# Remote-controlled disinfectant sprayer for shopping streets

**Who needs it and why**
- Town cleaning contractors disinfect paving and shopfronts in streets where people still pass.
- One operator walks nearby and keeps clear of the mist.

**Work to be done**
- Carry 50 litres of slightly acidic electrolysed water. It holds chlorine and attacks brass and bare aluminium.
- Spray at least 1.2 l/min, with lower rates set from the remote control.
- Reach paving on the left out to 1.3 m from the centre line, and shopfronts there up to 1.5 m high.
- Run at 6 km/h on the level. Climb and hold on wet 10° ramps. Kerbs on the routes have ramps.
- Work for 3 hours on one charge.

**Size and mass**
- Dry mass 80 kg.
- Stored in a bay 1.8 m long, 1.2 m wide and 2.0 m high, with the spray gear stowed.
- Filler mouth no more than 1.0 m above the ground.

**People nearby**
- Stops on radio command, by hand from either side, and by itself when the signal is lost.
- Can be pushed away with a flat battery.
- Spray gear that reaches out among passers-by gives way to 20 N at its end.
- Red rear lights, a picture of what is behind, and a sign of at least 180 x 120 mm that shows above the body.

**Environment**
- Outdoors, in rain and in its own mist.

**Making**
- 40 a year, by a builder of small farm sprayers.
- No press tools or steel injection moulds. Assembly is by hand, in small lots.

The designer's answer:

**What the ramp and the full tank ask**

1. **Size on 142 kg.** I estimate 92 kg dry, still to be weighed, plus 50 kg of liquid. On 10° the pull is 142 x 9.81 x sin 10° = 242 N, and rolling drag at 3% adds 41 N. On 400 mm tyres that is 283 x 0.2 = 57 N m, or 28 N m a wheel. Each drive is rated for 50 N m, with 100 N m as its peak load.

**Turning among people without a steering axle**

2. **Two driven rear wheels, two free castors.** The rear wheels steer by their difference of speed. Four driven wheels would scrub in every turn, and two more gearmotors of 5.6 kg would add 11 kg. A steered axle needs an actuator and can't turn on the spot. The castors sweep about 200 mm round pins at x = ±290, so they stay inside the mudguards' 1004 mm. A spring-loaded friction disc damps their flutter.

3. **The tank stands over the drive.** Its centre is 110 mm ahead of the rear axle on a 1150 mm wheelbase, so 90% of the liquid's weight presses on the driven tyres. Amidships it would be about half. Further back, the liquid would take load off the castors on a ramp: its centre is about 540 mm up, and 540 x tan 10° = 95 mm, just inside the 110.

**Getting 6 km/h out of a 3000 rpm motor**

4. **Planetary gearbox, then chain.** The 25:1 gearbox alone would give 120 rpm, or 9 km/h. An 08B chain from 14 to 21 teeth brings that to 80 rpm and 6 km/h. It also keeps the wheel's load off the gearbox. The 500 W motor gives 1.59 N m; times 37.5, less a tenth, that is 54 N m at the wheel. Its 2 N m brake holds 75 N m there, against 24 N m on the ramp.

5. **The chain sizes the axle.** At 100 N m the chain pulls 100 / 0.0426 = 2.35 kN, 44 mm from the inboard bearing. That bends the 20 mm axle with 103 N m, or 131 MPa; with torsion the equivalent is about 170 MPa. I choose 42CrMo4; its fatigue under the pressed-on rings still has to be worked out. The chain loads the inboard 6204 bearing with about 4.8 kN. In reverse the wheel's thrust adds to that and makes 5.3 kN, against a static rating near 6.6 kN. The gearbox's output bearings are rated for 2.5 kN, a margin of only 6%. The supplier must confirm it at the chain's line, 22 mm from the face, or the drivers' peak current must come down.

6. **The motor slides to tension the chain.** Its mount moves 14 mm in slots of the 6 mm drop plate. An M6 draw screw sets it and takes the chain's pull.

**Keeping liquid away from current**

7. **One flat deck, three zones.** Tank, pump and valves are at the rear, the battery in the middle and the control box in front. A splash wall at y = 630 parts wet from dry, and both bays drain. The frame is S355 tube, 30 x 30 x 1.5. With 60 kg spread along the wheelbase and a full tank, each side rail carries about 62 N m when the castors point forward, or some 55 MPa beside a rivet-nut hole. The rear rail has a 2 mm wall to hold the lamps' tapping screws.

8. **A seamless tank.** It is rotomoulded HDPE, 560 x 250 x 410 mm with 4 mm walls, and holds about 52 litres. A welded sheet tank would put seams under sloshing liquid. Ratchet straps lie in two grooves, so moulding tolerance doesn't matter.

9. **Steady pressure.** A 3.8 l/min pump feeds a bypass regulator at 3 bar. Three 0.5 l/min nozzles take 1.5 l/min, and the rest returns to the tank. Pulsing the solenoid valve gives lower rates.

**Reaching a shopfront without hurting a passer-by**

10. **One lance for paving and walls.** It swings from level to upright about a pivot 615 mm up at the front left corner. Fixed booms for both tasks would overrun the storage width. The outer nozzle is 1079 mm from the pivot. With liquid in the tube, lance and spring weigh on the clamp with about 3.5 N m, and I set its friction at 7 N m, which is to be tested when wet.

11. **A coil spring as the joint.** It gives way from 5.5 N m, which is about 5.5 N pushed level and square to the lance at its tip, and it can bend to any side. A rigid lance would pass the whole blow to the person and the post. The wet tube is 316 stainless, 12 x 1, and begins 19 mm short of the first nozzle, so that hardly any liquid stands in a dead end.

**A body that comes off in one piece**

12. **A welded shell of 1.5 mm aluminium.** Steel of that thickness would weigh nearly three times as much. Two cone pins place it and eight M6 screws hold it. Doors open both dry-bay sides and the pump bay; the lid opens over the filler. Three torque hinges brake the lid's fall.

13. **Stopping doesn't depend on firmware.** Two loops pass through both stop buttons and the receiver's fail-safe relay. One feeds the contactor coil and the drivers' enable, the other the brakes, pump and valve. The buttons are on the roof's right side and on the left wall. Latching levers release the brakes for pushing.

**Making 40 a year**

- Frame: sawn tube and laser-cut plate, welded. Rivet-nut holes are drilled after welding, so distortion doesn't move them.
- Shell, battery tray and control box: laser-cut and folded, with inside radii equal to the sheet's thickness. The deck is laser-cut and stays flat. Deck, splash wall, tray and box are anodised after folding, before steel nuts and studs are pressed in.
- Axles, housings, hubs and lance fittings: turned, then milled where needed. Motor mounts: milled from block.
- Rims: two identical spun halves, bolted, so one mandrel serves all four.
- Tank: a two-half rotational mould, which asks for large radii and sloped groove flanks.
- Mudguards: vacuum-formed ABS. Chain guards: printed ASA. Neither needs a steel mould.
- Bought: gearmotors, chains, sprockets, bearings, tyres, castor wheels, battery, drivers, pump, valves, nozzles, spring joint, hinges, locks, lamps and camera.

**Cables and hoses**

- The 25.6 V, 40 Ah battery feeds a 125 A fuse, isolator, contactor and two 40 A drivers.
- Looms run along both sides and end in keyed plugs on the control box's rear wall, so motors and lamps come off with the box shut.
- The lance's hose runs under the frame, outside the battery bay, and ends in a loop that takes up the lance's swing.

**Assembly and service**

1. Weld, drill and coat the frame; set rivet nuts; lay the deck.
2. Fit the castors.
3. Fit splash wall, tank, battery and the fitted-out control box from above.
4. Add valves, pump and regulator.
5. Fit axles, gearmotors and chains; tension; close the guards; add wheels and mudguards.
6. Lower the shell, screw it down through the doorways, and plug in the leads.
7. Hang lid and doors; add lamps, mast and lance.
8. Test brakes, stops, signal loss and flow.

**Check against the brief**

- 50 litres: about 52 as drawn; moulding tolerance could use up the spare 2, so the first tank must be measured before the mould is accepted.
- At least 1.2 l/min and lower rates: met by the nozzles' rating, 1.5, provided the pump's curve shows that much at 3 bar; pulsing to be tested.
- Reach 1.3 m: met, outer nozzle at 361 + 1079 = 1440 mm.
- Height 1.5 m: the outer nozzle gets to 1694 mm, but whether its spray carries the 0.9 m to a shopfront 1.3 m out is to be tested; if not, it needs narrower jets.
- 6 km/h: 6.03 at the motor's rated speed by the tyre's free diameter; its squash takes some of that, so a 15-tooth pinion may be needed, and for it the motor's slots and the chain guard's opening must reach 2 mm nearer the axle. Near people the stopping distance may allow less.
- 10° ramp: torque and brakes meet it. Grip is to be tested: with half the dry mass on the rear and the tank empty, the tyres need a friction of about 0.41, and more when it backs up the ramp.
- 3 hours: about 4.4 on the level by estimate (1024 Wh x 0.8 / 186 W); to be tested.
- Dry mass 80 kg: missed by about 12 kg. The long body that separates wet from dry costs part of it, but at about 1.3 kg per 100 mm, closer bays can't save 12 kg. A question to the buyer, to be answered before any frame is cut: is 92 kg acceptable, with bumpers on top?
- Storage bay: met without the bumpers, 1571 mm long with the castors turned forward, about 1030 wide with the hose loop and 1714 high with the lance upright. The loop's shape when stowed is to be tested. Whether both bumpers fit in the 229 mm left of the bay's length is still to be checked.
- Filler at 1.0 m: met, its mouth is at about 780 mm, inside a body edge at 910 mm.
- Stops and pushing: provided; to be tested.
- 20 N at the lance's end: square to the lance, about 14 N when folded to a right angle, by estimate; to be tested. Missed for a push straight along the lance, which the spring doesn't relieve. Before release the stem needs a sprung slide that yields below 20 N; its travel, and its weight on clamp and coil spring, have to be worked out. The model doesn't have this slide yet.
- Lights and sign: met; the sign is 205 x 135 mm.
- Rear view: missed close by, as the lid's rear edge hides the ground for about 2.2 m behind the vehicle; the camera must move back to that edge.
- Acid and mist: wetted parts are plastic, rubber and 316. The mist would attack bare aluminium, so the deck, splash wall, rims and inner parts are anodised too. Painted and anodised aluminium relies on its coat, so chips, and the edges of pressed-in nuts, need touching up. The pump bay's brass lock nuts must become stainless, and the bare steel chains need oil and a trial in mist.
- Rain: door seals, a gasketed control box, IP65 motors and IP67 plugs are provided; a hose-down has yet to prove them.

Weak spots I accept, except for the missing bumper:
- There is no springing and no bumper; it must not strike a kerb at speed. It could also strike a person, and a soft touch is missed: before release each end needs a soft bumper that opens both stop loops at a touch. Its depth, which has to take up the way run after the touch, and mounts that clear the castors and the lance have to be worked out. The measured stopping distance decides the speed allowed near people.
- The hood's strip overhangs the filler cap by almost 40 mm, so cap and strainer basket have to be lifted and then drawn forward from under it.
- The lid has no latch and rests on its seal by its own weight; if it lifts on rough paving, it must get one.

design.py (build123d, millimetres) builds the pieces and their assembly, and ends with product, the parts list, where each made piece names the folder of its shop programs. Its other words: bodies: what moves as one, the first standing still; joins: how the copies of a body hold; joints: a tree, each at 0 in the pose drawn; stops: copies that meet at the end of a range; couples: gears, screws, belts and cables; rolls: how it runs on the floor; cables: drawn only; order: each copy with the way it comes from, and how far; show: about six seconds of the product at work; along: threaded on before the wire is fixed; slings: cloth or cord fast to two bodies; carries: the load of its use; yearly: how many are made in a year; spec: the ratings, loads, sizes and flows of such a product; drives: what moves each axis; tools: tool points with their payload; tolerances: datums, sizes and fits that matter, by piece. Part 1 of 5:

FILE: design.py
"""Radio-controlled disinfectant sprayer: two chain-driven rear wheels, two front castors, a 50 litre tank and a side lance."""
import math

from build123d import *


# x runs to the right, y forward from the rear panel, z up. Copy 1 of a pair is the right one.
SIDES = (1, -1)
UP = (Align.CENTER, Align.CENTER, Align.MIN)
DOWN = (Align.CENTER, Align.CENTER, Align.MAX)
PITCH = {3: 0.5, 4: 0.7, 5: 0.8, 6: 1, 10: 1.5, 12: 1.75, 16: 2}
CLEAR = {3: 3.4, 4: 4.5, 5: 5.5, 6: 6.6, 10: 11}
CLINCH_HOLE = {4: 5.4, 5: 6.4}
G12, G12_PITCH = 20.955, 1.814  # pipe thread G1/2
EDGE = 0.5  # lead-in chamfer
# Cut sheet edges that a hand meets are broken 0.3 x 45, or the piece is tumbled; they are drawn square

# Frame
HALF, LENGTH = 340, 1250
TUBE, RAIL_WALL, TUBE_WALL, TUBE_R = 30, 1.5, 2, 4  # only the rear rail, which takes tapping screws, has the thicker wall
FRAME_TOP = 332
RAIL_X, RAIL_Z = HALF - TUBE / 2, FRAME_TOP - TUBE / 2
REAR_RAIL_Y, FRONT_RAIL_Y = 20, 1238
TANK_BEARER_Y, TANK_RAIL_Y, BATTERY_Y, BOX_Y = 145, 300, 730, 1050  # the cross rails
SIDE_RAIL_L, SIDE_RAIL_Y = FRONT_RAIL_Y - REAR_RAIL_Y - TUBE, (FRONT_RAIL_Y + REAR_RAIL_Y) / 2
CROSS_RAIL_L = 2 * (HALF - TUBE)
STRAP_X = 153  # bolts of the straps and the control box
BODY_SCREW_Y, BODY_PIN_X = (240, 500, 760, 1020), 270  # two cone pins place the shell, eight screws hold it
RIVET_HOLE, RIVET_L, WIDE_HOLE = 9, 13.9, 11  # rivet nuts M6, drilled for after welding; deck and sills leave their screws 2.5 of play
BODY_PIN_D, BODY_PIN_H, BODY_PIN_STUD, SILL_HOLE, SILL_SLOT = 14, 20, 16, 14.5, 20
PLATE_T = 6
DECK_T = 2
DECK_TOP = FRAME_TOP + DECK_T
DRAINS, DRAIN_D = [(s * x, y) for s in SIDES for x, y in ((60, 450), (295, 605), (270, 880))], 12  # in the wet bay, at the splash wall's ends and in the battery bay
RAIL_DRAIN_X, RAIL_DRAIN_D = 240, 6  # in the rear rail's underside, for the spray that gets in at its ends
DECK_WINDOW, DECK_WINDOW_Y = (450, 100), 68  # the control box's floor sheds its heat through these

# Rear wheels
AXLE_Y, AXLE_Z, TRACK = 50, 200, 880
TYRE_D, TYRE_W, TYRE_T, BEAD_D, BEAD_W = 400, 100, 7, 202, 62  # tyre 4.00-8, run at 0.1 MPa
RIM_T, RIM_D, RIM_R, RIM_FLARE = 3, 226, 4, 2
RIM_BOLT_PCD, RIM_BOLT_COUNT, WHEEL_PCD = 170, 8, 100
VALVE_Z, VALVE_HOLE = 9, 10
WHEEL_Z = TRACK / 2 - HALF  # sizes along the axle count from the drop plate's inner face
HUB_D, HUB_FLANGE_D, HUB_FLANGE_T, HUB_PILOT_D, HUB_FROM, HUB_TO = 38, 118, 14, 50, 73, 106
HUB_FACE = WHEEL_Z - RIM_T
HUB_WINDOW_D, HUB_WINDOW_PCD = 25, 82

# Bearing unit, the same for wheels and castors: two sealed ball bearings 6204, and a shaft seal on the side of the road
SHAFT_D, SLIP_D, BEARING_D, BEARING_W, INNER_RING_D = 20, 19.97, 47, 14, 28.6
PRESS_D, PRESS_BAND = 20.01, (-0.008, 0.005)  # 20 k6 to ISO 286 on the stub axle, whose inner rings turn under the load
HOUSING_D, HOUSING_L, HOUSING_FLANGE_D, HOUSING_FLANGE_T, HOUSING_PCD = 58, 65, 88, 10, 72
SPIGOT_D, SPIGOT_L, SPIGOT_HOLE, LIP_D = 56, 7, 56.6, 40  # the spigot ends above the rails that pass under a castor plate
COLLAR_D, KINGPIN_COLLAR_D, AXLE_SEAL_W, KINGPIN_SEAL_W = 28, 30, 7, 6  # shaft seals of form AS to DIN 3760, 28 x 40 x 7 and 30 x 47 x 6
BEARING_Z = (1, 43)
BEARING_END = BEARING_Z[1] + BEARING_W
CLIP_GROOVE_D, CLIP_GROOVE_W, CLIP_T, CLIP_Z = 49.5, 1.85, 1.75, -1  # circlip DIN 472, 47 x 1.75
SPACER_D, SPACER_BORE, SHORT_SPACER_L = 27, 20.2, 15
LONG_SPACER_L = BEARING_Z[1] - BEARING_Z[0] - BEARING_W
OUTER_SPACER = (BEARING_D - 0.2, BEARING_D - 5, LONG_SPACER_L - 0.1)  # outside, bore, length
CAP_T, CAP_SINK_D, END_TAP = 5, 13.5, 14
STUD_D, STUD_L, RELIEF_D, RELIEF_W = 16, 30, 13, 4.15
KEY_W, KEY_L, KEY_FLOOR, KEYWAY_TOP = 6, 25, 6.5, 12.8  # key DIN 6885, 6 x 6

# Chain drive 08B-1
CHAIN_PITCH, CHAIN_LINKS, CHAIN_CENTRES, CHAIN_TILT, ROLLER_D = 12.7, 60, 269.5, 9, 8.51
WHEEL_TEETH, PINION_TEETH, TOOTH_W, CHAIN_W = 21, 14, 7.2, 17
SPROCKET_HUB_D, PINION_HUB_D, PINION_L = 71, 41, 28
BUSH_D, BUSH_L, BUSH_TAPER, BUSH_SCREW = 57, 25.4, 4, (9.5, 16)  # taper bush 1610
SPROCKET_SEAT = PLATE_T + BEARING_Z[0] - SHORT_SPACER_L
SPROCKET_END = SPROCKET_SEAT - BUSH_L
CHAIN_Z = SPROCKET_END + TOOTH_W / 2  # both hubs face the drop plate: the chain runs near the gearbox, with room for its connecting link
AXLE_FROM, COLLAR_FROM, AXLE_SEAT_END = SPROCKET_END + 0.5, PLATE_T + BEARING_END, HUB_TO - 2.5
AXLE_KEY_Z, PINION_KEY_Z, SPROCKET_SCREW_Z = (SPROCKET_SEAT - BUSH_L / 2, 88), -20, 14
MOUNT_R, MOUNT_INNER_R, MOUNT_BACK, MOUNT_H, MOUNT_FLOOR, MOUNT_TAP = 53, 41, 45, 52, 6, 15
MOUNT_BOLT_R = (MOUNT_R + MOUNT_INNER_R) / 2
MOUNT_BOLTS = [(x, s * y) for x, y in ((MOUNT_BOLT_R * math.cos(math.radians(50)), MOUNT_BOLT_R * math.sin(math.radians(50))), (-30, MOUNT_BOLT_R)) for s in SIDES]
TENSION = (-2, 12)  # the mount's travel: over a pitch, and 4% of wear
DRAW_LUG, DRAW_LUG_X, DRAW_Z, NOSE_W, NOSE_X = (30, 22), 71, 11, 36, 81  # a draw screw in line with the chain sets the mount and takes its pull
GEARBOX_D, GEARBOX_L, GEARBOX_PILOT, GEARBOX_PCD, GEARBOX_TAP = 80, 100, 60, 70, 12  # face of an 80 mm planetary gearbox
MOTOR_D, MOTOR_L, BRAKE_D, BRAKE_L, MOTOR_OUTLET = 86, 115, 78, 45, (55, -160)
BRAKE_END, RELEASE_L, RELEASE_SWING = -GEARBOX_L - MOTOR_L - BRAKE_L, 110, 30  # the brake's hand release points to the rear
GUARD_R, GUARD_H, GUARD_WALL, GUARD_POSTS, GUARD_POST_D = 56, MOUNT_H + 3, 2.5, (85, 190), 14  # round about the axle
GUARD_L = CHAIN_CENTRES + TENSION[1] - MOUNT_BACK + 3  # it laps over the mount wherever that is set
DROP_TOP, DROP_FRONT, DROP_R = 128, 300, GUARD_R + 1  # above, ahead of and round the axle
DROP_NOTCH = (110, 250)  # between the two tongues that are welded on the rail

# Mudguards
MUDGUARD_R, MUDGUARD_CROWN, MUDGUARD_W, MUDGUARD_T, MUDGUARD_PAD, MUDGUARD_END = 232, 78, 124, 2.3, 228, 72
STAY_D, STAY_R, STAY_GAP, STAY_REACH, STAY_FOOT_Z = 8, 16, 44, 125, 78
STAY_PLATE, STAY_PLATE_T, STAY_HOLES = (50, 56), 3, (-12, 12)
STAY_OUT, STAY_TOP = STAY_PLATE_T + STAY_D / 2, MUDGUARD_PAD + STAY_PLATE_T + STAY_D / 2
STAY_HALF = [(STAY_OUT, STAY_FOOT_Z - STAY_PLATE[0] / 2), (STAY_OUT, STAY_TOP), (STAY_REACH, STAY_TOP)]
STAY_PATH = [(x, s * STAY_GAP / 2, z) for s in SIDES for x, z in STAY_HALF[::s]]

CASTOR_X, CASTOR_Y, TRAIL, CASTOR_PLATE, CASTOR_PLATE_T = 290, 1200, 70, 92, 8
CASTOR_D, CASTOR_W, CASTOR_BEAD_D, CASTOR_BEAD_W, CASTOR_HUB = 260, 85, 100, 55, 75  # wheel 3.00-4
FORK_TOP, FORK_T, FORK_CROWN, FORK_EYE_R, FORK_SHOULDER = 290, 4, (-38, 42), 20, 35
FORK_GAP, FORK_DROP = CASTOR_HUB + 2 * SHORT_SPACER_L, FORK_TOP - CASTOR_D / 2
CASTOR_PIN_D, CASTOR_PIN_L, CASTOR_PIN_TAP = 19.95, FORK_GAP, 18
KINGPIN_D, KINGPIN_NECK, KINGPIN_SHOULDER, KINGPIN_FLATS = 34, -SPIGOT_L - 1, FORK_TOP - FRAME_TOP - CASTOR_PLATE_T, 17
PIN_GROOVE_D, PIN_GROOVE_W, PIN_CLIP_T = 19, 1.3, 1.2  # circlip DIN 471, 20 x 1.2
# A light spring presses a keyed washer on a friction disc: it damps the swivel's flutter, and lets the rear tyres steer with the tank empty
FRICTION_D, FRICTION_BORE, FRICTION_T, DAMPER_T = 56, 42, 2, 2
SPRING_D, SPRING_WIRE, SPRING_COILS, SPRING_FITTED, SPRING_FREE = 26, 2.5, 3, 24, 34
SPRING_FROM = HOUSING_L + FRICTION_T + DAMPER_T
KINGPIN_TOP, KINGPIN_FLATS_FROM = SPRING_FROM + SPRING_FITTED, HOUSING_L - 2

# Body; its heights count from the deck
SHEET, THIN = 1.5, 1.2  # the shell; doors and the sheets inside
CREASE, HOOD_TOP, ROOF_TOP, SLOPE_RUN, HOOD_END, HOOD_STRIP = 416, 576, 526, 100, 620, 130
SLOPE = math.degrees(math.atan2(HOOD_TOP - CREASE, SLOPE_RUN))
STRIP_TOP = HOOD_TOP - 2 * SHEET
INNER_HALF = HALF - SHEET
BEND_ZONE = 2 * SHEET  # inside radius and thickness
SILL_W, SILL_Y, REAR_SILL_W, STRAP_NOTCH = 28, (34, 1148), 32, (40, 7.5)
WINDOW_X, WINDOW_W, WINDOWS, BEZEL_W, BEZEL_Z = 238, 60, ((83, 234), (269, 398)), 90, (41, 407)
VENT_S, VENT_L, VENT_D, VENT_FIRST, VENT_PITCH = 21, 155, 18, 49, 41  # up the slope from the crease
VENT_HOLES = [(s * VENT_PITCH / 2, VENT_FIRST + k * VENT_PITCH) for s in SIDES for k in range(3)]
DOOR_Y, DOOR_Z, DOOR_OUT, DOOR_LAP, DOOR_HINGE_LAP = (200, 1130), (51, 501), 5, 15, 30
DOOR_L, DOOR_H, DOOR_MID = DOOR_Y[1] - DOOR_Y[0], DOOR_Z[1] - DOOR_Z[0], sum(DOOR_Z) / 2
DOOR_PIN_Y, DOOR_HINGE_Z, LATCH_IN = DOOR_Y[1] + 1, (-110, 110), 42
SEAL_W, SEAL_T, SEAL_GAP = 10, 5.5, 2.5  # a hollow D section, squeezed 31% by 25 N a metre
DOOR_OPENING = (DOOR_Y[0] + DOOR_LAP, DOOR_Y[1] - DOOR_HINGE_LAP)
HINGE_L, HINGE_W, HINGE_T, HINGE_K, HINGE_HOLE_X, HINGE_HOLE_Y = 60, 40, 1.5, 8, 11.5, (-19, 19)
LID_HALF, LID_SKIRT, LID_PIN_Z, LID_HINGE_X, LID_RIB_X, LID_RIB_Y = INNER_HALF - 1.5, 20, 552.5, (240, 0, -240), 110, 375
TORQUE_HINGE, TORQUE_LEAF_T, TORQUE_BARREL, TORQUE_SPLIT, TORQUE_HOLE = 50, 6, 13, 31, 15  # three hold the raised lid, and let its weight seat it on its seal
SKIRT_SEAL, FLAP = (470, 6, 2), (660, 18, 2)  # they close the gaps beside the lid and at its hinges
LID_OPEN, DOOR_OPEN, LANYARD_D, EYE_T = 128, 95, 1.8, 2  # lanyards end these swings, and the open lid leans past centre on its two
LID_EYES = (Vector(LID_HALF, 170, 566), Vector(HALF, 170, 520))  # a lanyard's upper and lower stud, on the outer faces of the right side
DOOR_EYES = (Vector(HALF, 730, 510), Vector(HALF + DOOR_OUT, 730, DOOR_MID))
RIB, RIB_T, RIB_L, DOOR_FRAME_Y = 20, 1.5, 400, (262, 1085)  # four ribs frame each door beside its seal
DOOR_RIB_L = DOOR_FRAME_Y[1] - DOOR_FRAME_Y[0] - 2 * RIB
HANDLE_Y, HANDLE_W, HANDLE_H, HANDLE_D, HANDLE_R, HANDLE_TAP = 185, 100, 29, 8, 10, 10
HANDLE_PATH = [(-HANDLE_W / 2, 0, 0), (-HANDLE_W / 2, 0, HANDLE_H), (HANDLE_W / 2, 0, HANDLE_H), (HANDLE_W / 2, 0, 0)]
ROOF_STOP_AT, WALL_STOP_AT, STOP_HOLE = (280, 690), (320, 530), 22.3  # a stop button for each side: on the roof behind the step, and on the left wall
AERIAL_AT, AERIAL_HOLE, AERIAL_H = (85, 1038), 6.5, 380
BIG_GROMMET, MOTOR_GROMMET, MID_GROMMET, SMALL_GROMMET = (30, 24), (30, 14), (25, 19), (14, 8)  # hole and bore; each lead's plug passes the hole
LEAD_D, HOSE_D, CLIP_WALL, CLIP_TAB, CLIP_LEGS = 5, 13, 2.3, 8, 1.8
LEAD_CLIP_Y, CAMERA_CLIP, SHELL_CLIP_RISE = (200, 370), (130, 270), 5.5
STOP_LEAD_Y, LINK_LEAD_Y, STOP_LEAD_Z = 845, 645, ROOF_TOP - SHEET - SHELL_CLIP_RISE  # the stop buttons' leads under the roof

# Lamps
LAMP_X, LAMP_Z, LAMP_L, LAMP_H, LAMP_DEEP, LENS, LAMP_LEAD_X, LAMP_RISER_Y = 221, 315, 164, 32, 38, (146, 26), 292, 70
BRACKET_T, BRACKET_W, BRACKET_FOOT, BRACKET_EAR, BRACKET_HOLES, BRACKET_PIVOT = 2, 26, 36, 34, (15, 29), 22
TAPPING_PILOT, LAMP_TAP = 3.3, 10

# Camera
CAMERA_AT, CAMERA_BOX, CAMERA_PIVOT, CAMERA_RISE, LUG_T, CAMERA_LEAD_Y = (-20, 470), (72, 30, 50), 88, 14, 4, 515
CAMERA_LENS = (-14, 28)
SHOE_D, SHOE_T, SHOE_TAB, SHOE_TAB_D = 44, 3, 34, 14
FOOT_D, FOOT_NECK_D, FOOT_TOP_D, FOOT_H, FOOT_BORE, FOOT_SOCKET, FOOT_KNOB_Z = 36, 28, 22, 44, 16, 24, 29
FOOT_LINE = [(FOOT_D, 4), (FOOT_NECK_D, 14), (FOOT_NECK_D, FOOT_H - 8), (FOOT_TOP_D, FOOT_H)]  # diameter and height
POST_D, POST_FLAT = 15.9, 18
POST_FROM = SHOE_T + FOOT_H - FOOT_SOCKET
POST_L = CAMERA_PIVOT + 8 - POST_FROM

# Lance and mast
LANCE_ANGLE, LANCE_D, LANCE_WALL, LANCE_FROM, LANCE_TO = 32.5, 12, 1, 390, 1092  # the tube begins at the first nozzle, so that no liquid stands in it
NOZZLES, NOZZLE_HOLE = [409 + 335 * k for k in range(3)], 4
PIVOT_X, PIVOT_Z, PIVOT_OFFSET, PIVOT_PLATE_R = -361, 615, 36, 38  # beside the body, along which the lance can fold back
POST_TOP = PIVOT_Z + PIVOT_PLATE_R
LANCE_POST_Y, LANCE_POST_L = FRONT_RAIL_Y + TUBE, POST_TOP - FRAME_TOP + TUBE
LANCE_HUB_D, LANCE_HUB_T, LANCE_HUB_BORE, LANCE_HUB_FLAT, LANCE_HUB_TAP = 70, 24, 10.2, 33, 19
STOP_PIN_R, STOP_PIN_L, STOP_PIN_HOLE, STOP_GROOVE_W, STOP_GROOVE = 17, 35, 5.97, 7.5, (182.5, 267.5)  # the pin passes the hub and keys the lever's washer
LEVER_WASHER_D, LEVER_WASHER_T, DISC_SPRING, DISC_FITTED = 48, 3, (20, 10.2, 0.8), 1.05  # disc springs DIN 2093 B 20, 1.35 high when free: 580 N and 7 N m
# A close-wound spring carries the lance's 3 N m unmoved, gives way from 5.5 N m and takes 14 at a right angle, of which the tube gets 10 and bears 18
BREAKAWAY_D, BREAKAWAY_WIRE, BREAKAWAY_COIL, BREAKAWAY_L, BREAKAWAY_STUD = 36, 6, (10, 130), 152, 16
STEM_FROM, STEM_THREAD = LANCE_HUB_FLAT + BREAKAWAY_L - BREAKAWAY_STUD, 26
PLUG_HEAD, PLUG_D, PLUG_L = 7, 9.9, 1  # the weld takes in the short spigot, and leaves no crevice
NOZZLE_DROP, NOZZLE_REACH, LEVER_STUD = 17, 30, 50
PIVOT_Y = LANCE_POST_Y + TUBE / 2
LANCE_HUB_Y = PIVOT_Y + PLATE_T + FRICTION_T
MAST_X, MAST_D, MAST_Z, CLIP_AT = 105, 10, (310, 860), (340, 480)
CLIP_REACH, CLIP_RISE = MAST_D / 2 + CLIP_TAB, MAST_D / 2 + CLIP_WALL
SIGN, SIGN_Z, SIGN_MARGIN, SIGN_SCREWS = (205, 135), 742, 18, (-48, 48)

TANK_W, TANK_L, TANK_H, TANK_R, TANK_END_R, TANK_WALL, TANK_Y = 560, 250, 410, 40, 25, 4, 160
GROOVE_W, GROOVE_DEEP, GROOVE_R, NECK_D, NECK_H, NECK_PITCH, FILLER_HOLE = 38, 8, 8, 120, 35, 6, 110
FLOOR_PORTS, FLOAT_PORT, RETURN_PORT = ((0, 40), (80, 40)), (60, 80), (-68, 345)  # outlet and drain; low-level switch; the regulator's return
BOSS_D, BOSS_H, BOSS_SPIGOT, BOSS_DECK_HOLE = 42, 12, 25, 56
STRAP_W, STRAP_T, STRAP_R, STRAP_END, STRAP_PLAY, STRAP_FOOT = 30, 1.2, 2, 9, 1, 22
PAD_L, PAD_GAP, BATTERY_PAD_X = 40, 7, 100  # foam of 10 under the battery's strap, drawn as it is squeezed
CLEAT, CLEAT_T, CLEAT_HOLE = (30, 50), 6, STRAP_FOOT - STRAP_T - STRAP_R  # keeps a strap's load from sliding
WEBBING_W, WEBBING_T, ANCHOR_W, ANCHOR_T, ANCHOR_H, ANCHOR_BAR, RATCHET_Y = 25, 1.2, 34, 2, 58, 6, 25  # the tank's two ratchet straps, drawn up to 300 N
SUCTION_Y, PORT_Z, PUMP_X = 385, 66, -175
PUMP_FEET = [(s * 52, y) for s in SIDES for y in (60, 140)]
VALVES_Y, SOLENOID_X, SOLENOID_REACH, VALVE_EAR, HOSE_Z = 568, 40, 40, 24, 24
REGULATOR_X, REGULATOR_REACH, BYPASS_X, BYPASS_Z, UNION_L = -100, 66, 32, 70, 34
VALVE_SCREWS = [(x, VALVES_Y + s * VALVE_EAR) for x in (SOLENOID_X, REGULATOR_X) for s in SIDES]
HOSE_X, FRONT_HOSE_X, HOSE_HOLE = 125, -200, (121, VALVES_Y)  # the lance's hose runs under the rails, outside the battery bay
VALVE_DROP, VALVE_REACH, PUMP_IN, PUMP_OUT, PUMP_FOOT_H, PUMP_END, CAP_H, STRAINER_T = 34, 44, 117, -63, 20, 160, 25, 2
SPLASH_Y, SPLASH_HALF, SPLASH_H, SPLASH_FOOT, SPLASH_RETURN, SPLASH_SCREWS = 630, 308, 300, 28, 20, (-250, 0, 250)

# Battery and control box
BATTERY, BATTERY_POSTS, TRAY_L, TRAY_LIP = (260, 170, 210), (95, 50), 330, 20
BOX, BOX_FLANGE, BOX_LID_H, BOX_LID_PLAY = (480, 260, 120), 20, 12, 0.3
LID_POST_D, LID_POST_H, GASKET_W, GASKET_T = 7.1, 6, 16, 7  # the lid is screwed down on standoffs, which squeezes its gasket 31%
LID_POSTS = [(s * (BOX[0] + BOX_FLANGE) / 2, 0) for s in SIDES] + [(x, s * (BOX[1] + BOX_FLANGE) / 2) for s in SIDES for x in (-200, 0, 200)]
DRIVER_X, DRIVER_Y, DRIVER_HOLE_X, DRIVER_POSTS = 160, 70, 68, (45, -38)
CONTACTOR_AT, RECEIVER_AT, MINUS_AT, FUSES_AT, RECEIVER = (-95, -60), (70, -75), (205, -60), (-134, -75), (50, 60, 22)
ISOLATOR_AT, CHARGE_AT = (-70, 65), (-10, 80)
CONTACTOR_EAR, MINUS_EAR, FUSES_EAR, EAR_T = 30, 24, 30, 4
BOX_STUDS = ([(s * DRIVER_X + t * DRIVER_HOLE_X, DRIVER_Y) for s in SIDES for t in SIDES]
             + [(x, y + s * ear) for (x, y), ear in ((CONTACTOR_AT, CONTACTOR_EAR), (MINUS_AT, MINUS_EAR), (FUSES_AT, FUSES_EAR)) for s in SIDES])
LOOM_X, LOOM_Z, MOTOR_LEAD_Z, POWER_Z, PLUS_X, MOTOR_RISER = 212, 85, 40, 65, -188, (195, 675)
LOOM_SOCKETS, STOP_SOCKET = (18, 54, 90), (126, 102)
REAR_GLANDS, FRONT_GLAND, GLAND_HOLE = [(PLUS_X, POWER_Z), (MINUS_AT[0], POWER_Z)], (45, LOOM_Z), 16.2
# Circular connectors in the rear wall, M8 and M12 to IEC 61076-2: the socket's thread, flange and tail; the plug's thread and body; the nut; their places
SOCKETS = {"Small": ((10, 0.75), (13, 3), 12, (8, 7), (12.5, 36), (12, 2.5), [(x, LOOM_Z) for x in (*LOOM_SOCKETS, -LOOM_SOCKETS[0], -LOOM_SOCKETS[2])]),
           "Large": ((16, 1.5), (20, 4), 15, (12, 9), (20, 46), (19, 3), [(-LOOM_SOCKETS[1], LOOM_Z), STOP_SOCKET]),
           "Motor": ((25, 1.5), (32, 5), 22, (20, 12), (28, 60), (30, 4), [(s * DRIVER_X, MOTOR_LEAD_Z) for s in SIDES])}
BOARD, BOARD_R, BOARD_T, BOARD_Y, STANDOFF_H = (160, 90), 3, 1.6, 65, 10
BOARD_HOLES = [(s * 75, t * 40) for s in SIDES for t in SIDES] + [(14, 40), (0, -40)]
PLUGS = {"left brake": (-60, -36), "left lamp": (-42, -36), "pump": (-24, -36), "valve": (-8, -36), "float": (8, -36), "camera": (24, -36), "right lamp": (42, -36),
         "right brake": (60, -36), "coil": (-51, 36), "stop": (-22, 36), "supply": (2, 36), "receiver": (30, 36), "left driver": (-73, 0), "right driver": (73, 0)}


def polar(r, degrees):
    return (r * math.cos(math.radians(degrees)), r * math.sin(math.radians(degrees)))


def circle_of(pcd, count=4, first=45):
    return [polar(pcd / 2, first + 360 * k / count) for k in range(count)]


def along_chain(x, y=0):
    """A place on the drop plate, from sizes along and across the chain."""
    return tuple(Vector(x, y).rotate(Axis.Z, CHAIN_TILT))[:2]


def taut(fixed, moving, hinge, degrees):
    """A lanyard's length between its eyes, which lie on the inner faces."""
    fixed, moving = (eye - Vector(SHEET + EYE_T / 2, 0, 0) - hinge.position for eye in (fixed, moving))
    return (moving.rotate(Axis((0, 0, 0), hinge.direction), degrees) - fixed).length


LID_LANYARD_L = taut(*LID_EYES[::-1], Axis((0, HOOD_END + TORQUE_BARREL / 2, LID_PIN_Z), (-1, 0, 0)), LID_OPEN)
DOOR_LANYARD_L = taut(*DOOR_EYES, Axis((HALF + DOOR_OUT + HINGE_K / 2, DOOR_PIN_Y, 0), (0, 0, 1)), DOOR_OPEN)
RIM_BOLTS = circle_of(RIM_BOLT_PCD, RIM_BOLT_COUNT, 180 / RIM_BOLT_COUNT)
DROP_TAPS = {6: [along_chain(*p) for p in circle_of(HOUSING_PCD)], 4: [along_chain(x) for x in GUARD_POSTS]}
LAMP_SCREW_X = [s * LAMP_X + t * (LAMP_L / 2 + h) for s in SIDES for t in SIDES for h in BRACKET_HOLES]
BODY_SCREWS, BODY_PINS = [(s * RAIL_X, y) for s in SIDES for y in BODY_SCREW_Y], [(s * BODY_PIN_X, REAR_RAIL_Y) for s in SIDES]
DECK_BOLTS = [(s * STRAP_X, y) for y in (REAR_RAIL_Y, TANK_RAIL_Y, BATTERY_Y, BOX_Y) for s in SIDES]
RIVET_NUTS = BODY_SCREWS + BODY_PINS + DECK_BOLTS
PUMP_SCREWS = [(PUMP_X + x, SUCTION_Y + y) for x, y in PUMP_FEET]
SPLASH_FEET = [(x, SPLASH_Y - SPLASH_FOOT + 11) for x in SPLASH_SCREWS]
DECK_CLIPS = [(s * LAMP_LEAD_X, y) for s in SIDES for y in LEAD_CLIP_Y]
HOSE_CLIPS, HOSE_CLIP_REACH = [(HOSE_X, BATTERY_Y), (-HOSE_X, BOX_Y), (FRONT_HOSE_X, FRONT_RAIL_Y)], HOSE_D / 2 + CLIP_TAB
CLIP_SCREWS = [(x + math.copysign(LEAD_D / 2 + CLIP_TAB, x), y) for x, y in DECK_CLIPS]
CAMERA_CLIP_SCREW = (CAMERA_CLIP[0], CAMERA_CLIP[1] - LEAD_D / 2 - CLIP_TAB)
DECK_NUTS = PUMP_SCREWS + VALVE_SCREWS + SPLASH_FEET + CLIP_SCREWS
CROSS_PILOTS, FRONT_PILOTS = [(s * (HOSE_X - HOSE_CLIP_REACH), 0) for s in SIDES], [(FRONT_HOSE_X + HOSE_CLIP_REACH, 0)]
LID_HINGE_HOLES = [x + s * TORQUE_HOLE for x in LID_HINGE_X for s in SIDES]


# Features that many pieces share

def folded(points, t, r):
    """Section of a bent sheet: the points run along one face, the metal lies t to their left; r is the inside radius."""
    face = [Vector(p) for p in points]
    ways = [(b - a).normalized() for a, b in zip(face, face[1:])]
    left = [Vector(-w.Y, w.X) for w in ways]
    shift = [left[0], *((a + b) / (1 + a.dot(b)) for a, b in zip(left, left[1:])), left[-1]]
    back = [p + s * t for p, s in zip(face, shift)]
    with BuildSketch() as section:
        Polygon(*face, *back[::-1], align=None)
        for k in range(1, len(face) - 1):
            hollow, round_side = (back, face) if ways[k - 1].cross(ways[k]).Z > 0 else (face, back)
            fillet(section.vertices().sort_by_distance(hollow[k])[0], r)
            fillet(section.vertices().sort_by_distance(round_side[k])[0], r + t)
    return section.sketch


def stepped(start, *steps):
    """Half section of a turned piece on the z axis, from z = start: each step is a diameter and the z at which it ends."""
    corners, z = [(0, start)], start
    for d, end in steps:
        corners += [(d / 2, z), (d / 2, end)]
        z = end
    with BuildSketch(Plane.XZ) as section:
        Polygon(*corners, (0, z), align=None)
    return section.sketch


def rims(builder, *places):
    """The circular edges about z with these diameters and heights."""
    return [e for e in builder.edges().filter_by(GeomType.CIRCLE) if any((e.arc_center - Vector(0, 0, z)).length < 0.01 and abs(2 * e.radius - d) < 0.01 for d, z in places)]


def drilled(d, depth):
    Cylinder(d / 2, depth, align=DOWN, mode=Mode.SUBTRACT)


def tapped(d, depth):
    """A blind thread, with its core hole three pitches deeper."""
    drilled(d, depth)
    drilled(d - PITCH[d], depth + 3 * PITCH[d])


def pierced(plane, depth, *groups):
    """Round holes square to the plane, depth to each side; each group is a diameter and its places."""
    with BuildSketch(plane) as holes:
        for d, places in groups:
            with Locations(*places):
                Circle(d / 2)
    extrude(holes.sketch, amount=depth, both=True, mode=Mode.SUBTRACT)


def square_tube(plane, length, wall=RAIL_WALL):
    with BuildSketch(plane) as section:
        RectangleRounded(TUBE, TUBE, TUBE_R)
        RectangleRounded(TUBE - 2 * wall, TUBE - 2 * wall, TUBE_R - wall, mode=Mode.SUBTRACT)
    extrude(section.sketch, amount=length / 2, both=True)


def angle_bar(legs, t, length):
    """An angle section with its heel on the z axis."""
    with BuildSketch() as section:
        Polygon((0, 0), (legs[0], 0), (legs[0], t), (t, t), (t, legs[1]), (0, legs[1]), align=None)
    extrude(section.sketch, amount=length / 2, both=True)


def rail_holes(nuts=(), pilots=()):
    """For rivet nuts in the upper wall, and tapping screws in the lower one."""
    for side, d, places in ((1, RIVET_HOLE, nuts), (-1, TAPPING_PILOT, pilots)):
        if places:
            pierced(Plane.XY.offset(side * TUBE / 2), 2 * TUBE_WALL, (d, places))


def kingpin_hole():
    """A round hole with two flats, which turns with the kingpin."""
    with BuildSketch() as hole:
        Circle(SHAFT_D / 2 + 0.1)
        Rectangle(2 * SHAFT_D, KINGPIN_FLATS + 0.25, mode=Mode.INTERSECT)
    return hole.sketch


def belted(a, ra, b, rb):
    """The outline round two circles."""
    a, b = Vector(a), Vector(b)
    way = (b - a).normalized()
    touch = [way.rotate(Axis.Z, s * math.degrees(math.acos((ra - rb) / (b - a).length))) for s in SIDES]
    with BuildSketch() as outline:
        with BuildLine():
            ThreePointArc(a + touch[0] * ra, a - way * ra, a + touch[1] * ra)
            Line(a + touch[1] * ra, b + touch[1] * rb)
            ThreePointArc(b + touch[1] * rb, b + way * rb, b + touch[0] * rb)
            Line(b + touch[0] * rb, a + touch[0] * ra)
        make_face()
    return outline.sketch


def tangent(point, centre, r, side):
    """Where a line from the point touches the circle."""
    out = Vector(point) - Vector(centre)
    return Vector(centre) + out.normalized().rotate(Axis.Z, side * math.degrees(math.acos(r / out.length))) * r


def bent_rod(corners, d, r):
    with BuildLine() as path:
        FilletPolyline(*corners, radius=r)
    with BuildSketch(Plane(corners[0], z_dir=Vector(corners[1]) - Vector(corners[0]))) as section:
        Circle(d / 2)
    sweep(section.sketch, path=path.wire())


# Frame

def make_side_rail():
    with BuildPart() as rail:
        square_tube(Plane.XZ, SIDE_RAIL_L)
        rail_holes([(0, y - SIDE_RAIL_Y) for y in BODY_SCREW_Y])
    return rail.part


def make_cross_rail():
    with BuildPart() as rail:
        square_tube(Plane.YZ, CROSS_RAIL_L)
        rail_holes([(s * STRAP_X, 0) for s in SIDES], CROSS_PILOTS)
    return rail.part


def make_rear_rail():
    with BuildPart() as rail:
        square_tube(Plane.YZ, 2 * HALF, TUBE_WALL)
        rail_holes([(s * x, 0) for s in SIDES for x in (STRAP_X, BODY_PIN_X)])
        pierced(Plane.XZ, TUBE, (SMALL_GROMMET[0], [(s * LAMP_LEAD_X, LAMP_Z - RAIL_Z) for s in SIDES]))
        pierced(Plane.XZ.offset(TUBE / 2), 2 * TUBE_WALL, (TAPPING_PILOT, [(x, LAMP_Z - RAIL_Z) for x in LAMP_SCREW_X]))
        pierced(Plane.XY.offset(-TUBE / 2), 2 * TUBE_WALL, (RAIL_DRAIN_D, [(s * RAIL_DRAIN_X, 0) for s in SIDES]))
    return rail.part


def make_front_rail():
    with BuildPart() as rail:
        square_tube(Plane.YZ, 2 * HALF)
        rail_holes(pilots=FRONT_PILOTS)
    return rail.part


def make_lance_post():
    with BuildPart() as post:
        square_tube(Plane.XY, LANCE_POST_L)
    return post.part


def make_drop_plate():
    """Carries one wheel and its gearmotor under the side rail. The origin is the axle, x points forward."""
    with BuildPart() as plate:
        with BuildSketch() as outline:
            Polygon((-DROP_R + 10, 0), along_chain(DROP_FRONT), (along_chain(DROP_FRONT)[0], DROP_TOP), (-DROP_R + 10, DROP_TOP), align=None)
            with Locations((sum(DROP_NOTCH) / 2, DROP_TOP)):
                Rectangle(DROP_NOTCH[1] - DROP_NOTCH[0], DROP_TOP, mode=Mode.SUBTRACT)
            add(belted((0, 0), DROP_R, along_chain(CHAIN_CENTRES + TENSION[1]), DROP_R))
            fillet(outline.vertices().filter_by(lambda v: v.Y > DROP_TOP - 1 or round(v.X, 3) in DROP_NOTCH), 8)
            with Locations(along_chain(CHAIN_CENTRES)):
                RectangleRounded(2 * NOSE_X, NOSE_W, 3, rotation=CHAIN_TILT)
            Circle(SPIGOT_HOLE / 2, mode=Mode.SUBTRACT)
            with Locations(*[along_chain(CHAIN_CENTRES + sum(TENSION) / 2 + x, y) for x, y in MOUNT_BOLTS]):
                SlotCenterToCenter(TENSION[1] - TENSION[0], CLEAR[6], rotation=CHAIN_TILT, mode=Mode.SUBTRACT)
        extrude(amount=PLATE_T)
        pierced(Plane.XY, 2 * PLATE_T, *DROP_TAPS.items(), (CLEAR[5], [(0, STAY_FOOT_Z + h) for h in STAY_HOLES]))
    return plate.part


def make_draw_lug():
    """Stands with its edge, y = 0, on the nose of the drop plate."""
    with BuildPart() as lug:
        with BuildSketch() as outline:
            Rectangle(*DRAW_LUG, align=(Align.CENTER, Align.MIN))
            fillet(outline.vertices().group_by(Axis.Y)[-1], 5)
        extrude(amount=PLATE_T)
        pierced(Plane.XY, 2 * PLATE_T, (7, [(0, DRAW_Z)]))
    return lug.part


def make_castor_plate():
    with BuildPart() as plate:
        with BuildSketch():
            RectangleRounded(CASTOR_PLATE, CASTOR_PLATE, 6)
            Circle(SPIGOT_HOLE / 2, mode=Mode.SUBTRACT)
        extrude(amount=CASTOR_PLATE_T)
        pierced(Plane.XY, 2 * CASTOR_PLATE_T, (6, circle_of(HOUSING_PCD)))
    return plate.part


def make_pivot_plate():
    """The lance's pivot is the origin; the tail lies on the post."""
    with BuildPart() as plate:
        extrude(belted((0, 0), PIVOT_PLATE_R, (PIVOT_OFFSET - 15, 0), PIVOT_PLATE_R - 12), amount=PLATE_T, dir=(0, 0, 1))
        pierced(Plane.XY, 2 * PLATE_T, (10.5, [(0, 0)]), (STOP_PIN_HOLE, [(0, -STOP_PIN_R)]))
    return plate.part


def make_deck():
    with BuildPart() as deck:
        with BuildSketch() as outline:
            Rectangle(2 * HALF, LENGTH, align=(Align.CENTER, Align.MIN))
            with Locations(*[(s * (CASTOR_X + 10), CASTOR_Y + 10) for s in SIDES]):
                RectangleRounded(CASTOR_PLATE + 28, CASTOR_PLATE + 28, 8, mode=Mode.SUBTRACT)
            with Locations(*[(0, BOX_Y + s * DECK_WINDOW_Y) for s in SIDES]):
                RectangleRounded(*DECK_WINDOW, 15, mode=Mode.SUBTRACT)
        extrude(amount=DECK_T)
        pierced(Plane.XY, 2 * DECK_T, (WIDE_HOLE, RIVET_NUTS), (CLINCH_HOLE[4], DECK_NUTS), (DRAIN_D, DRAINS),
                (BOSS_DECK_HOLE, [(x, TANK_Y + y) for x, y in FLOOR_PORTS]), (BIG_GROMMET[0], [(0, SUCTION_Y)]),
                (MID_GROMMET[0], [HOSE_HOLE]), (MOTOR_GROMMET[0], [(s * MOTOR_RISER[0], MOTOR_RISER[1]) for s in SIDES]),
                (SMALL_GROMMET[0], [(s * LAMP_LEAD_X, LAMP_RISER_Y) for s in SIDES]))
    return deck.part


# Running gear

def make_bearing_housing():
    """Both seats are one bore, between a lip and a circlip. The flange seats on z = 0."""
    with BuildPart() as housing:
        revolve(stepped(-SPIGOT_L, (SPIGOT_D, 0), (HOUSING_FLANGE_D, HOUSING_FLANGE_T), (HOUSING_D, HOUSING_L)), Axis.Z)
        revolve(stepped(-SPIGOT_L, (BEARING_D, CLIP_Z), (CLIP_GROOVE_D, CLIP_Z + CLIP_GROOVE_W), (BEARING_D, BEARING_END), (LIP_D, HOUSING_L)), Axis.Z, mode=Mode.SUBTRACT)
        chamfer(rims(housing, (SPIGOT_D, -SPIGOT_L), (BEARING_D, -SPIGOT_L), (HOUSING_FLANGE_D, 0), (HOUSING_FLANGE_D, HOUSING_FLANGE_T)), EDGE)
        chamfer(rims(housing, (HOUSING_D, HOUSING_L), (LIP_D, HOUSING_L)), EDGE)
        pierced(Plane.XY, 2 * HOUSING_FLANGE_T, (CLEAR[6], circle_of(HOUSING_PCD)))
    return housing.part


def sleeve_of(d, bore, length):
    with BuildPart() as sleeve:
        Cylinder(d / 2, length, align=UP)
        Hole(bore / 2)
        chamfer(sleeve.edges().filter_by(GeomType.CIRCLE), 0.3)
    return sleeve.part


def make_long_spacer():
    return sleeve_of(SPACER_D, SPACER_BORE, LONG_SPACER_L)


def make_short_spacer():
    return sleeve_of(SPACER_D, SPACER_BORE, SHORT_SPACER_L)


def make_outer_spacer():
    return sleeve_of(*OUTER_SPACER)


def make_end_cap():
    with BuildPart() as cap:
        Cylinder(SPACER_D / 2, CAP_T, align=UP)
        chamfer(rims(cap, (SPACER_D, CAP_T)), EDGE)
        with Locations((0, 0, CAP_T)):
            CounterSinkHole(CLEAR[6] / 2, CAP_SINK_D / 2, counter_sink_angle=90)
    return cap.part


def keyways(*middles):
    with BuildSketch(Plane.YZ.offset(KEY_FLOOR)) as slots:
        with Locations(*[(0, z) for z in middles]):
            SlotOverall(KEY_L, KEY_W, rotation=90)
    extrude(slots.sketch, amount=SHAFT_D / 2, mode=Mode.SUBTRACT)


def make_stub_axle():
    """Sprocket seat, bearing seats, collar, hub seat and an M16 stud. The end screw clamps taper bush, spacers and inner rings on the collar."""
    with BuildPart() as axle:
        revolve(stepped(AXLE_FROM, (SLIP_D, 0), (PRESS_D, COLLAR_FROM), (COLLAR_D, HUB_FROM), (SLIP_D, AXLE_SEAT_END),
                        (RELIEF_D, AXLE_SEAT_END + RELIEF_W), (STUD_D, AXLE_SEAT_END + STUD_L)), Axis.Z)
        chamfer(rims(axle, (SLIP_D, AXLE_FROM), (COLLAR_D, COLLAR_FROM), (COLLAR_D, HUB_FROM), (SLIP_D, AXLE_SEAT_END)), EDGE)
        chamfer(rims(axle, (STUD_D, AXLE_SEAT_END + STUD_L)), 1.5)
        with Locations(Location((0, 0, AXLE_FROM), (180, 0, 0))):
            tapped(6, END_TAP)
        keyways(AXLE_FROM, *AXLE_KEY_Z)  # the sprocket's keyway runs out at the end
    return axle.part


def make_wheel_hub():
    with BuildPart() as hub:
        revolve(stepped(HUB_FROM, (HUB_D, HUB_FACE - HUB_FLANGE_T), (HUB_FLANGE_D, HUB_FACE), (HUB_PILOT_D - 0.2, HUB_TO)), Axis.Z)
        Hole(SHAFT_D / 2)
        chamfer(rims(hub, (SHAFT_D, HUB_FROM), (SHAFT_D, HUB_TO), (HUB_D, HUB_FROM), (HUB_PILOT_D - 0.2, HUB_TO), (HUB_FLANGE_D, HUB_FACE), (HUB_FLANGE_D, HUB_FACE - HUB_FLANGE_T)), EDGE)
        Box(KEYWAY_TOP, KEY_W, HUB_TO, align=(Align.MIN, Align.CENTER, Align.MIN), mode=Mode.SUBTRACT)
        pierced(Plane.XY, HUB_TO, (10, circle_of(WHEEL_PCD, first=0)), (HUB_WINDOW_D, circle_of(HUB_WINDOW_PCD)))
    return hub.part


RIM_LINE = [(HUB_PILOT_D / 2 + 0.1, 0), (BEAD_D / 2, 0), (BEAD_D / 2, BEAD_W / 2), (RIM_D / 2, BEAD_W / 2 + RIM_FLARE)]


def make_rim_half():
    """Two of these, back to back, give the 202 x 62 bead seat of a 4.00-8 tyre."""
    with BuildPart() as rim:
        revolve(Plane.XZ * folded(RIM_LINE, RIM_T, RIM_R), Axis.Z)
        pierced(Plane.XY, 2 * RIM_T, (CLEAR[10], circle_of(WHEEL_PCD, first=0)), (CLEAR[6], RIM_BOLTS))
        pierced(Plane.YZ.offset(BEAD_D / 2), 3 * RIM_T, (VALVE_HOLE, [(0, VALVE_Z)]))
    return rim.part


def horseshoe(r, back):
    """A half circle ahead of the origin with straight flanks behind it."""
    with BuildSketch() as outline:
        with BuildLine():
            ThreePointArc((0, -r), (r, 0), (0, r))
            Polyline((0, r), (-back, r), (-back, -r), (0, -r))
        make_face()
    return outline.sketch


def make_motor_mount():
    """Takes the gearbox on z = 0 and closes round the pinion; open to the rear for the chain."""
    with BuildPart() as mount:
        extrude(horseshoe(MOUNT_R, MOUNT_BACK), amount=MOUNT_H)
        extrude(Pos(0, 0, MOUNT_FLOOR) * horseshoe(MOUNT_INNER_R, MOUNT_BACK), amount=MOUNT_H, mode=Mode.SUBTRACT)
        Hole(GEARBOX_PILOT / 2)
        chamfer(rims(mount, (GEARBOX_PILOT, 0)), EDGE)
        pierced(Plane.XY, 2 * MOUNT_FLOOR, (CLEAR[6], circle_of(GEARBOX_PCD)))
        with Locations(*[(x, y, MOUNT_H) for x, y in MOUNT_BOLTS]):
            tapped(6, MOUNT_TAP)
        with Locations(Location((MOUNT_R, 0, MOUNT_H - DRAW_Z), (0, 90, 0))):
            drilled(6, MOUNT_R - MOUNT_INNER_R + 1)
    return mount.part


def make_chain_guard():
    """A tub round the wheel sprocket; its floor lies on z = 0 and its open end, at -x, laps over the motor mount."""
    with BuildPart() as guard:
        extrude(horseshoe(GUARD_R, GUARD_L), amount=GUARD_H)
        chamfer(guard.faces().sort_by(Axis.Z)[0].edges().sort_by(Axis.X)[1:], 1.5)
        extrude(Pos(0, 0, GUARD_WALL) * horseshoe(GUARD_R - GUARD_WALL, GUARD_L), amount=GUARD_H, mode=Mode.SUBTRACT)
        with Locations(*[(-x, 0) for x in GUARD_POSTS]):
            Cylinder(GUARD_POST_D / 2, GUARD_H, align=UP)
            Hole(CLEAR[4] / 2)
        pierced(Plane.XY, GUARD_WALL, (GEARBOX_D + 2, [(-CHAIN_CENTRES - TENSION[0], 0)]))
    return guard.part


def mudguard_form(inset):
    """The mudguard's outer face, or one that lies inset under it, as half a wheel about x with a flat on top."""
    crown, middle = MUDGUARD_CROWN - inset, MUDGUARD_R - MUDGUARD_CROWN
    half = MUDGUARD_W / 2 + 1
    edge = middle + math.sqrt(crown ** 2 - half ** 2)
    with BuildPart() as form:
        with BuildSketch(Plane.XY):
            with BuildLine():
                ThreePointArc((half, edge), (0, middle + crown), (-half, edge))
                Polyline((-half, edge), (-half - edge / 3, 0), (half + edge / 3, 0), (half, edge))
            make_face()
        revolve(axis=Axis.X, revolution_arc=180)
        Box(2 * MUDGUARD_R, 3 * MUDGUARD_R, MUDGUARD_PAD - inset, align=UP, mode=Mode.INTERSECT)
    return form.part


def make_mudguard():
    with BuildPart() as guard:
        add(mudguard_form(0))
        add(mudguard_form(MUDGUARD_T), mode=Mode.SUBTRACT)
        with Locations((0, 0, MUDGUARD_END)):
            Box(MUDGUARD_W, 2 * MUDGUARD_R, MUDGUARD_R, align=UP, mode=Mode.INTERSECT)
        pierced(Plane.XY, MUDGUARD_R, (CLEAR[5], [(x, 0) for x in STAY_HOLES]))
    return guard.part


def make_mudguard_stay():
    with BuildPart() as stay:
        bent_rod(STAY_PATH, STAY_D, STAY_R)
    return stay.part


def make_stay_plate():
    with BuildPart() as plate:
        with BuildSketch():
            RectangleRounded(*STAY_PLATE, 4)
        extrude(amount=STAY_PLATE_T)
        pierced(Plane.XY, 2 * STAY_PLATE_T, (CLEAR[5], [(x, 0) for x in STAY_HOLES]))
    return plate.part


KINGPIN_SEAT_END = KINGPIN_SHOULDER - PLATE_T + 2


def make_kingpin():
    """Stands in a bearing unit. The fork is clamped on flats under its shoulder; the flats at its top take a spanner, and then the damper's washer."""
    with BuildPart() as pin:
        revolve(stepped(KINGPIN_SEAT_END - STUD_L, (STUD_D, KINGPIN_SEAT_END - RELIEF_W), (RELIEF_D, KINGPIN_SEAT_END), (SLIP_D, KINGPIN_SHOULDER), (KINGPIN_D, KINGPIN_NECK),
                        (KINGPIN_COLLAR_D, CLIP_Z), (SPACER_D, BEARING_Z[0]), (SHAFT_D, BEARING_END), (PIN_GROOVE_D, BEARING_END + PIN_GROOVE_W), (SLIP_D, KINGPIN_TOP)), Axis.Z)
        chamfer(rims(pin, (SLIP_D, KINGPIN_TOP), (KINGPIN_COLLAR_D, CLIP_Z), (SLIP_D, KINGPIN_SEAT_END), (KINGPIN_D, KINGPIN_NECK), (KINGPIN_D, KINGPIN_SHOULDER)), EDGE)
        chamfer(rims(pin, (STUD_D, KINGPIN_SEAT_END - STUD_L)), 1.5)
        for low, high in ((KINGPIN_SEAT_END, KINGPIN_SHOULDER), (KINGPIN_FLATS_FROM, KINGPIN_TOP)):
            with Locations(*[(0, s * KINGPIN_FLATS, low) for s in SIDES]):
                Box(SHAFT_D, KINGPIN_FLATS, high - low, align=UP, mode=Mode.SUBTRACT)
        with Locations((0, 0, KINGPIN_TOP)):
            tapped(6, END_TAP)
    return pin.part


def make_damper_washer():
    with BuildPart() as washer:
        with BuildSketch():
            Circle(FRICTION_D / 2)
            add(kingpin_hole(), mode=Mode.SUBTRACT)
        extrude(amount=DAMPER_T)
    return washer.part


def make_damper_spring():
    with BuildPart() as spring:
        Cylinder(SPRING_D / 2, SPRING_FITTED, align=UP)
        Hole(SPRING_D / 2 - SPRING_WIRE)
    return spring.part


def make_fork_crown():
    """Welded between the legs; the kingpin's axis meets its top face at the origin."""
    with BuildPart() as crown:
        with BuildSketch():
            with Locations((0, sum(FORK_CROWN) / 2)):
                Rectangle(FORK_GAP, FORK_CROWN[1] - FORK_CROWN[0])
            add(kingpin_hole(), mode=Mode.SUBTRACT)
        extrude(amount=-PLATE_T)
    return crown.part

def make_fork_leg():
    eye, (rear, front) = (TRAIL, -FORK_DROP), FORK_CROWN
    behind, ahead = tangent((rear, -FORK_SHOULDER), eye, FORK_EYE_R, 1), tangent((front, -FORK_SHOULDER), eye, FORK_EYE_R, -1)
    with BuildPart() as leg:
        with BuildSketch():
            with BuildLine():
                Polyline(ahead, (front, -FORK_SHOULDER), (front, 0), (rear, 0), (rear, -FORK_SHOULDER), behind)
                ThreePointArc(behind, (TRAIL, -FORK_DROP - FORK_EYE_R), ahead)
            make_face()
        extrude(amount=FORK_T, dir=(0, 0, 1))
        pierced(Plane.XY, 2 * FORK_T, (10.5, [eye]))
    return leg.part


def make_castor_pin():
    with BuildPart() as pin:
        Cylinder(CASTOR_PIN_D / 2, CASTOR_PIN_L)
        chamfer(pin.edges().filter_by(GeomType.CIRCLE), EDGE)
        with Locations((0, 0, CASTOR_PIN_L / 2), Location((0, 0, -CASTOR_PIN_L / 2), (180, 0, 0))):
            tapped(10, CASTOR_PIN_TAP)
    return pin.part


# Body

SLOPE_FACE = Plane((0, 0, CREASE), x_dir=(1, 0, 0), z_dir=(0, -math.sin(math.radians(SLOPE)), math.cos(math.radians(SLOPE))))


def make_hood():
    """Sill, rear panel, slope and the strip on which the lid lies."""
    corner = SLOPE_RUN * (STRIP_TOP - CREASE) / (HOOD_TOP - CREASE)
    with BuildPart() as hood:
        extrude(Plane.YZ * folded([(HOOD_STRIP, STRIP_TOP), (corner, STRIP_TOP), (0, CREASE), (0, 0), (REAR_SILL_W, 0)], SHEET, SHEET), amount=INNER_HALF, both=True)
        with BuildSketch(Plane.XZ):
            for low, high in WINDOWS:
                with Locations(*[(s * WINDOW_X, (low + high) / 2) for s in SIDES]):
                    RectangleRounded(WINDOW_W + 2, high - low + 2, 4)
        extrude(amount=2 * SHEET, both=True, mode=Mode.SUBTRACT)
        pierced(SLOPE_FACE, 2 * SHEET, (VENT_D + 2, [(s * WINDOW_X + x, VENT_S + y) for s in SIDES for x, y in VENT_HOLES]))
        with BuildSketch():
            with Locations(*[(s * STRAP_X, STRAP_NOTCH[1]) for s in SIDES]):
                RectangleRounded(STRAP_NOTCH[0], 2 * REAR_SILL_W, 3, align=(Align.CENTER, Align.MIN))
            with Locations(BODY_PINS[0]):
                Circle(SILL_HOLE / 2)
            with Locations(BODY_PINS[1]):
                SlotOverall(SILL_SLOT, SILL_HOLE)
        extrude(amount=SHEET, mode=Mode.SUBTRACT)
    return hood.part


def make_roof():
    """Front wall, roof and the step that carries the lid's hinges."""
    with BuildPart() as roof:
        extrude(Plane.YZ * folded([(LENGTH, 0), (LENGTH, ROOF_TOP), (HOOD_END, ROOF_TOP), (HOOD_END, LID_PIN_Z - 0.5)], SHEET, SHEET), amount=INNER_HALF, both=True)
        pierced(Plane.XZ.offset(-LENGTH), 2 * SHEET, (CLINCH_HOLE[4], [(MAST_X - CLIP_REACH, z) for z in CLIP_AT]))
        pierced(Plane.XY.offset(ROOF_TOP), 2 * SHEET, (AERIAL_HOLE, [AERIAL_AT]), (STOP_HOLE, [ROOF_STOP_AT]))
        pierced(Plane.XZ.offset(-HOOD_END), 2 * SHEET, (CLINCH_HOLE[5], [(x, LID_PIN_Z - TORQUE_HOLE) for x in LID_HINGE_HOLES]))
    return roof.part


def make_right_wall():
    with BuildPart() as wall:
        with BuildSketch(Plane.YZ.offset(INNER_HALF)) as outline:
            Polygon((0, BEND_ZONE + 1), (LENGTH, BEND_ZONE + 1), (LENGTH, ROOF_TOP), (HOOD_END, ROOF_TOP), (HOOD_END, HOOD_TOP), (SLOPE_RUN, HOOD_TOP), (0, CREASE), align=None)
            fillet(outline.vertices().filter_by(lambda v: v.Y > CREASE - 1), BEND_ZONE)
            with Locations((sum(DOOR_OPENING) / 2, DOOR_MID)):
                RectangleRounded(DOOR_OPENING[1] - DOOR_OPENING[0], DOOR_H - 2 * DOOR_LAP, 12, mode=Mode.SUBTRACT)
        extrude(amount=SHEET)
        extrude(Plane.XZ.offset(-SILL_Y[0]) * folded([(HALF - SILL_W, 0), (HALF, 0), (HALF, 3 * BEND_ZONE)], SHEET, SHEET), amount=SILL_Y[1] - SILL_Y[0], dir=(0, 1, 0))
        pierced(Plane.XY, 2 * SHEET, (WIDE_HOLE, [(RAIL_X, y) for y in BODY_SCREW_Y]))
        pierced(Plane.YZ.offset(HALF), 2 * SHEET, (CLINCH_HOLE[4], [(DOOR_PIN_Y + HINGE_HOLE_X, DOOR_MID + z + h) for z in DOOR_HINGE_Z for h in HINGE_HOLE_Y]),
                (4, [(eye.Y, eye.Z) for eye in (LID_EYES[1], DOOR_EYES[0])]))
    return wall.part


def make_left_wall():
    with BuildPart() as wall:
        mirror(make_right_wall(), about=Plane.YZ)
        pierced(Plane.YZ.offset(-HALF), 2 * SHEET, (STOP_HOLE, [WALL_STOP_AT]))
    return wall.part
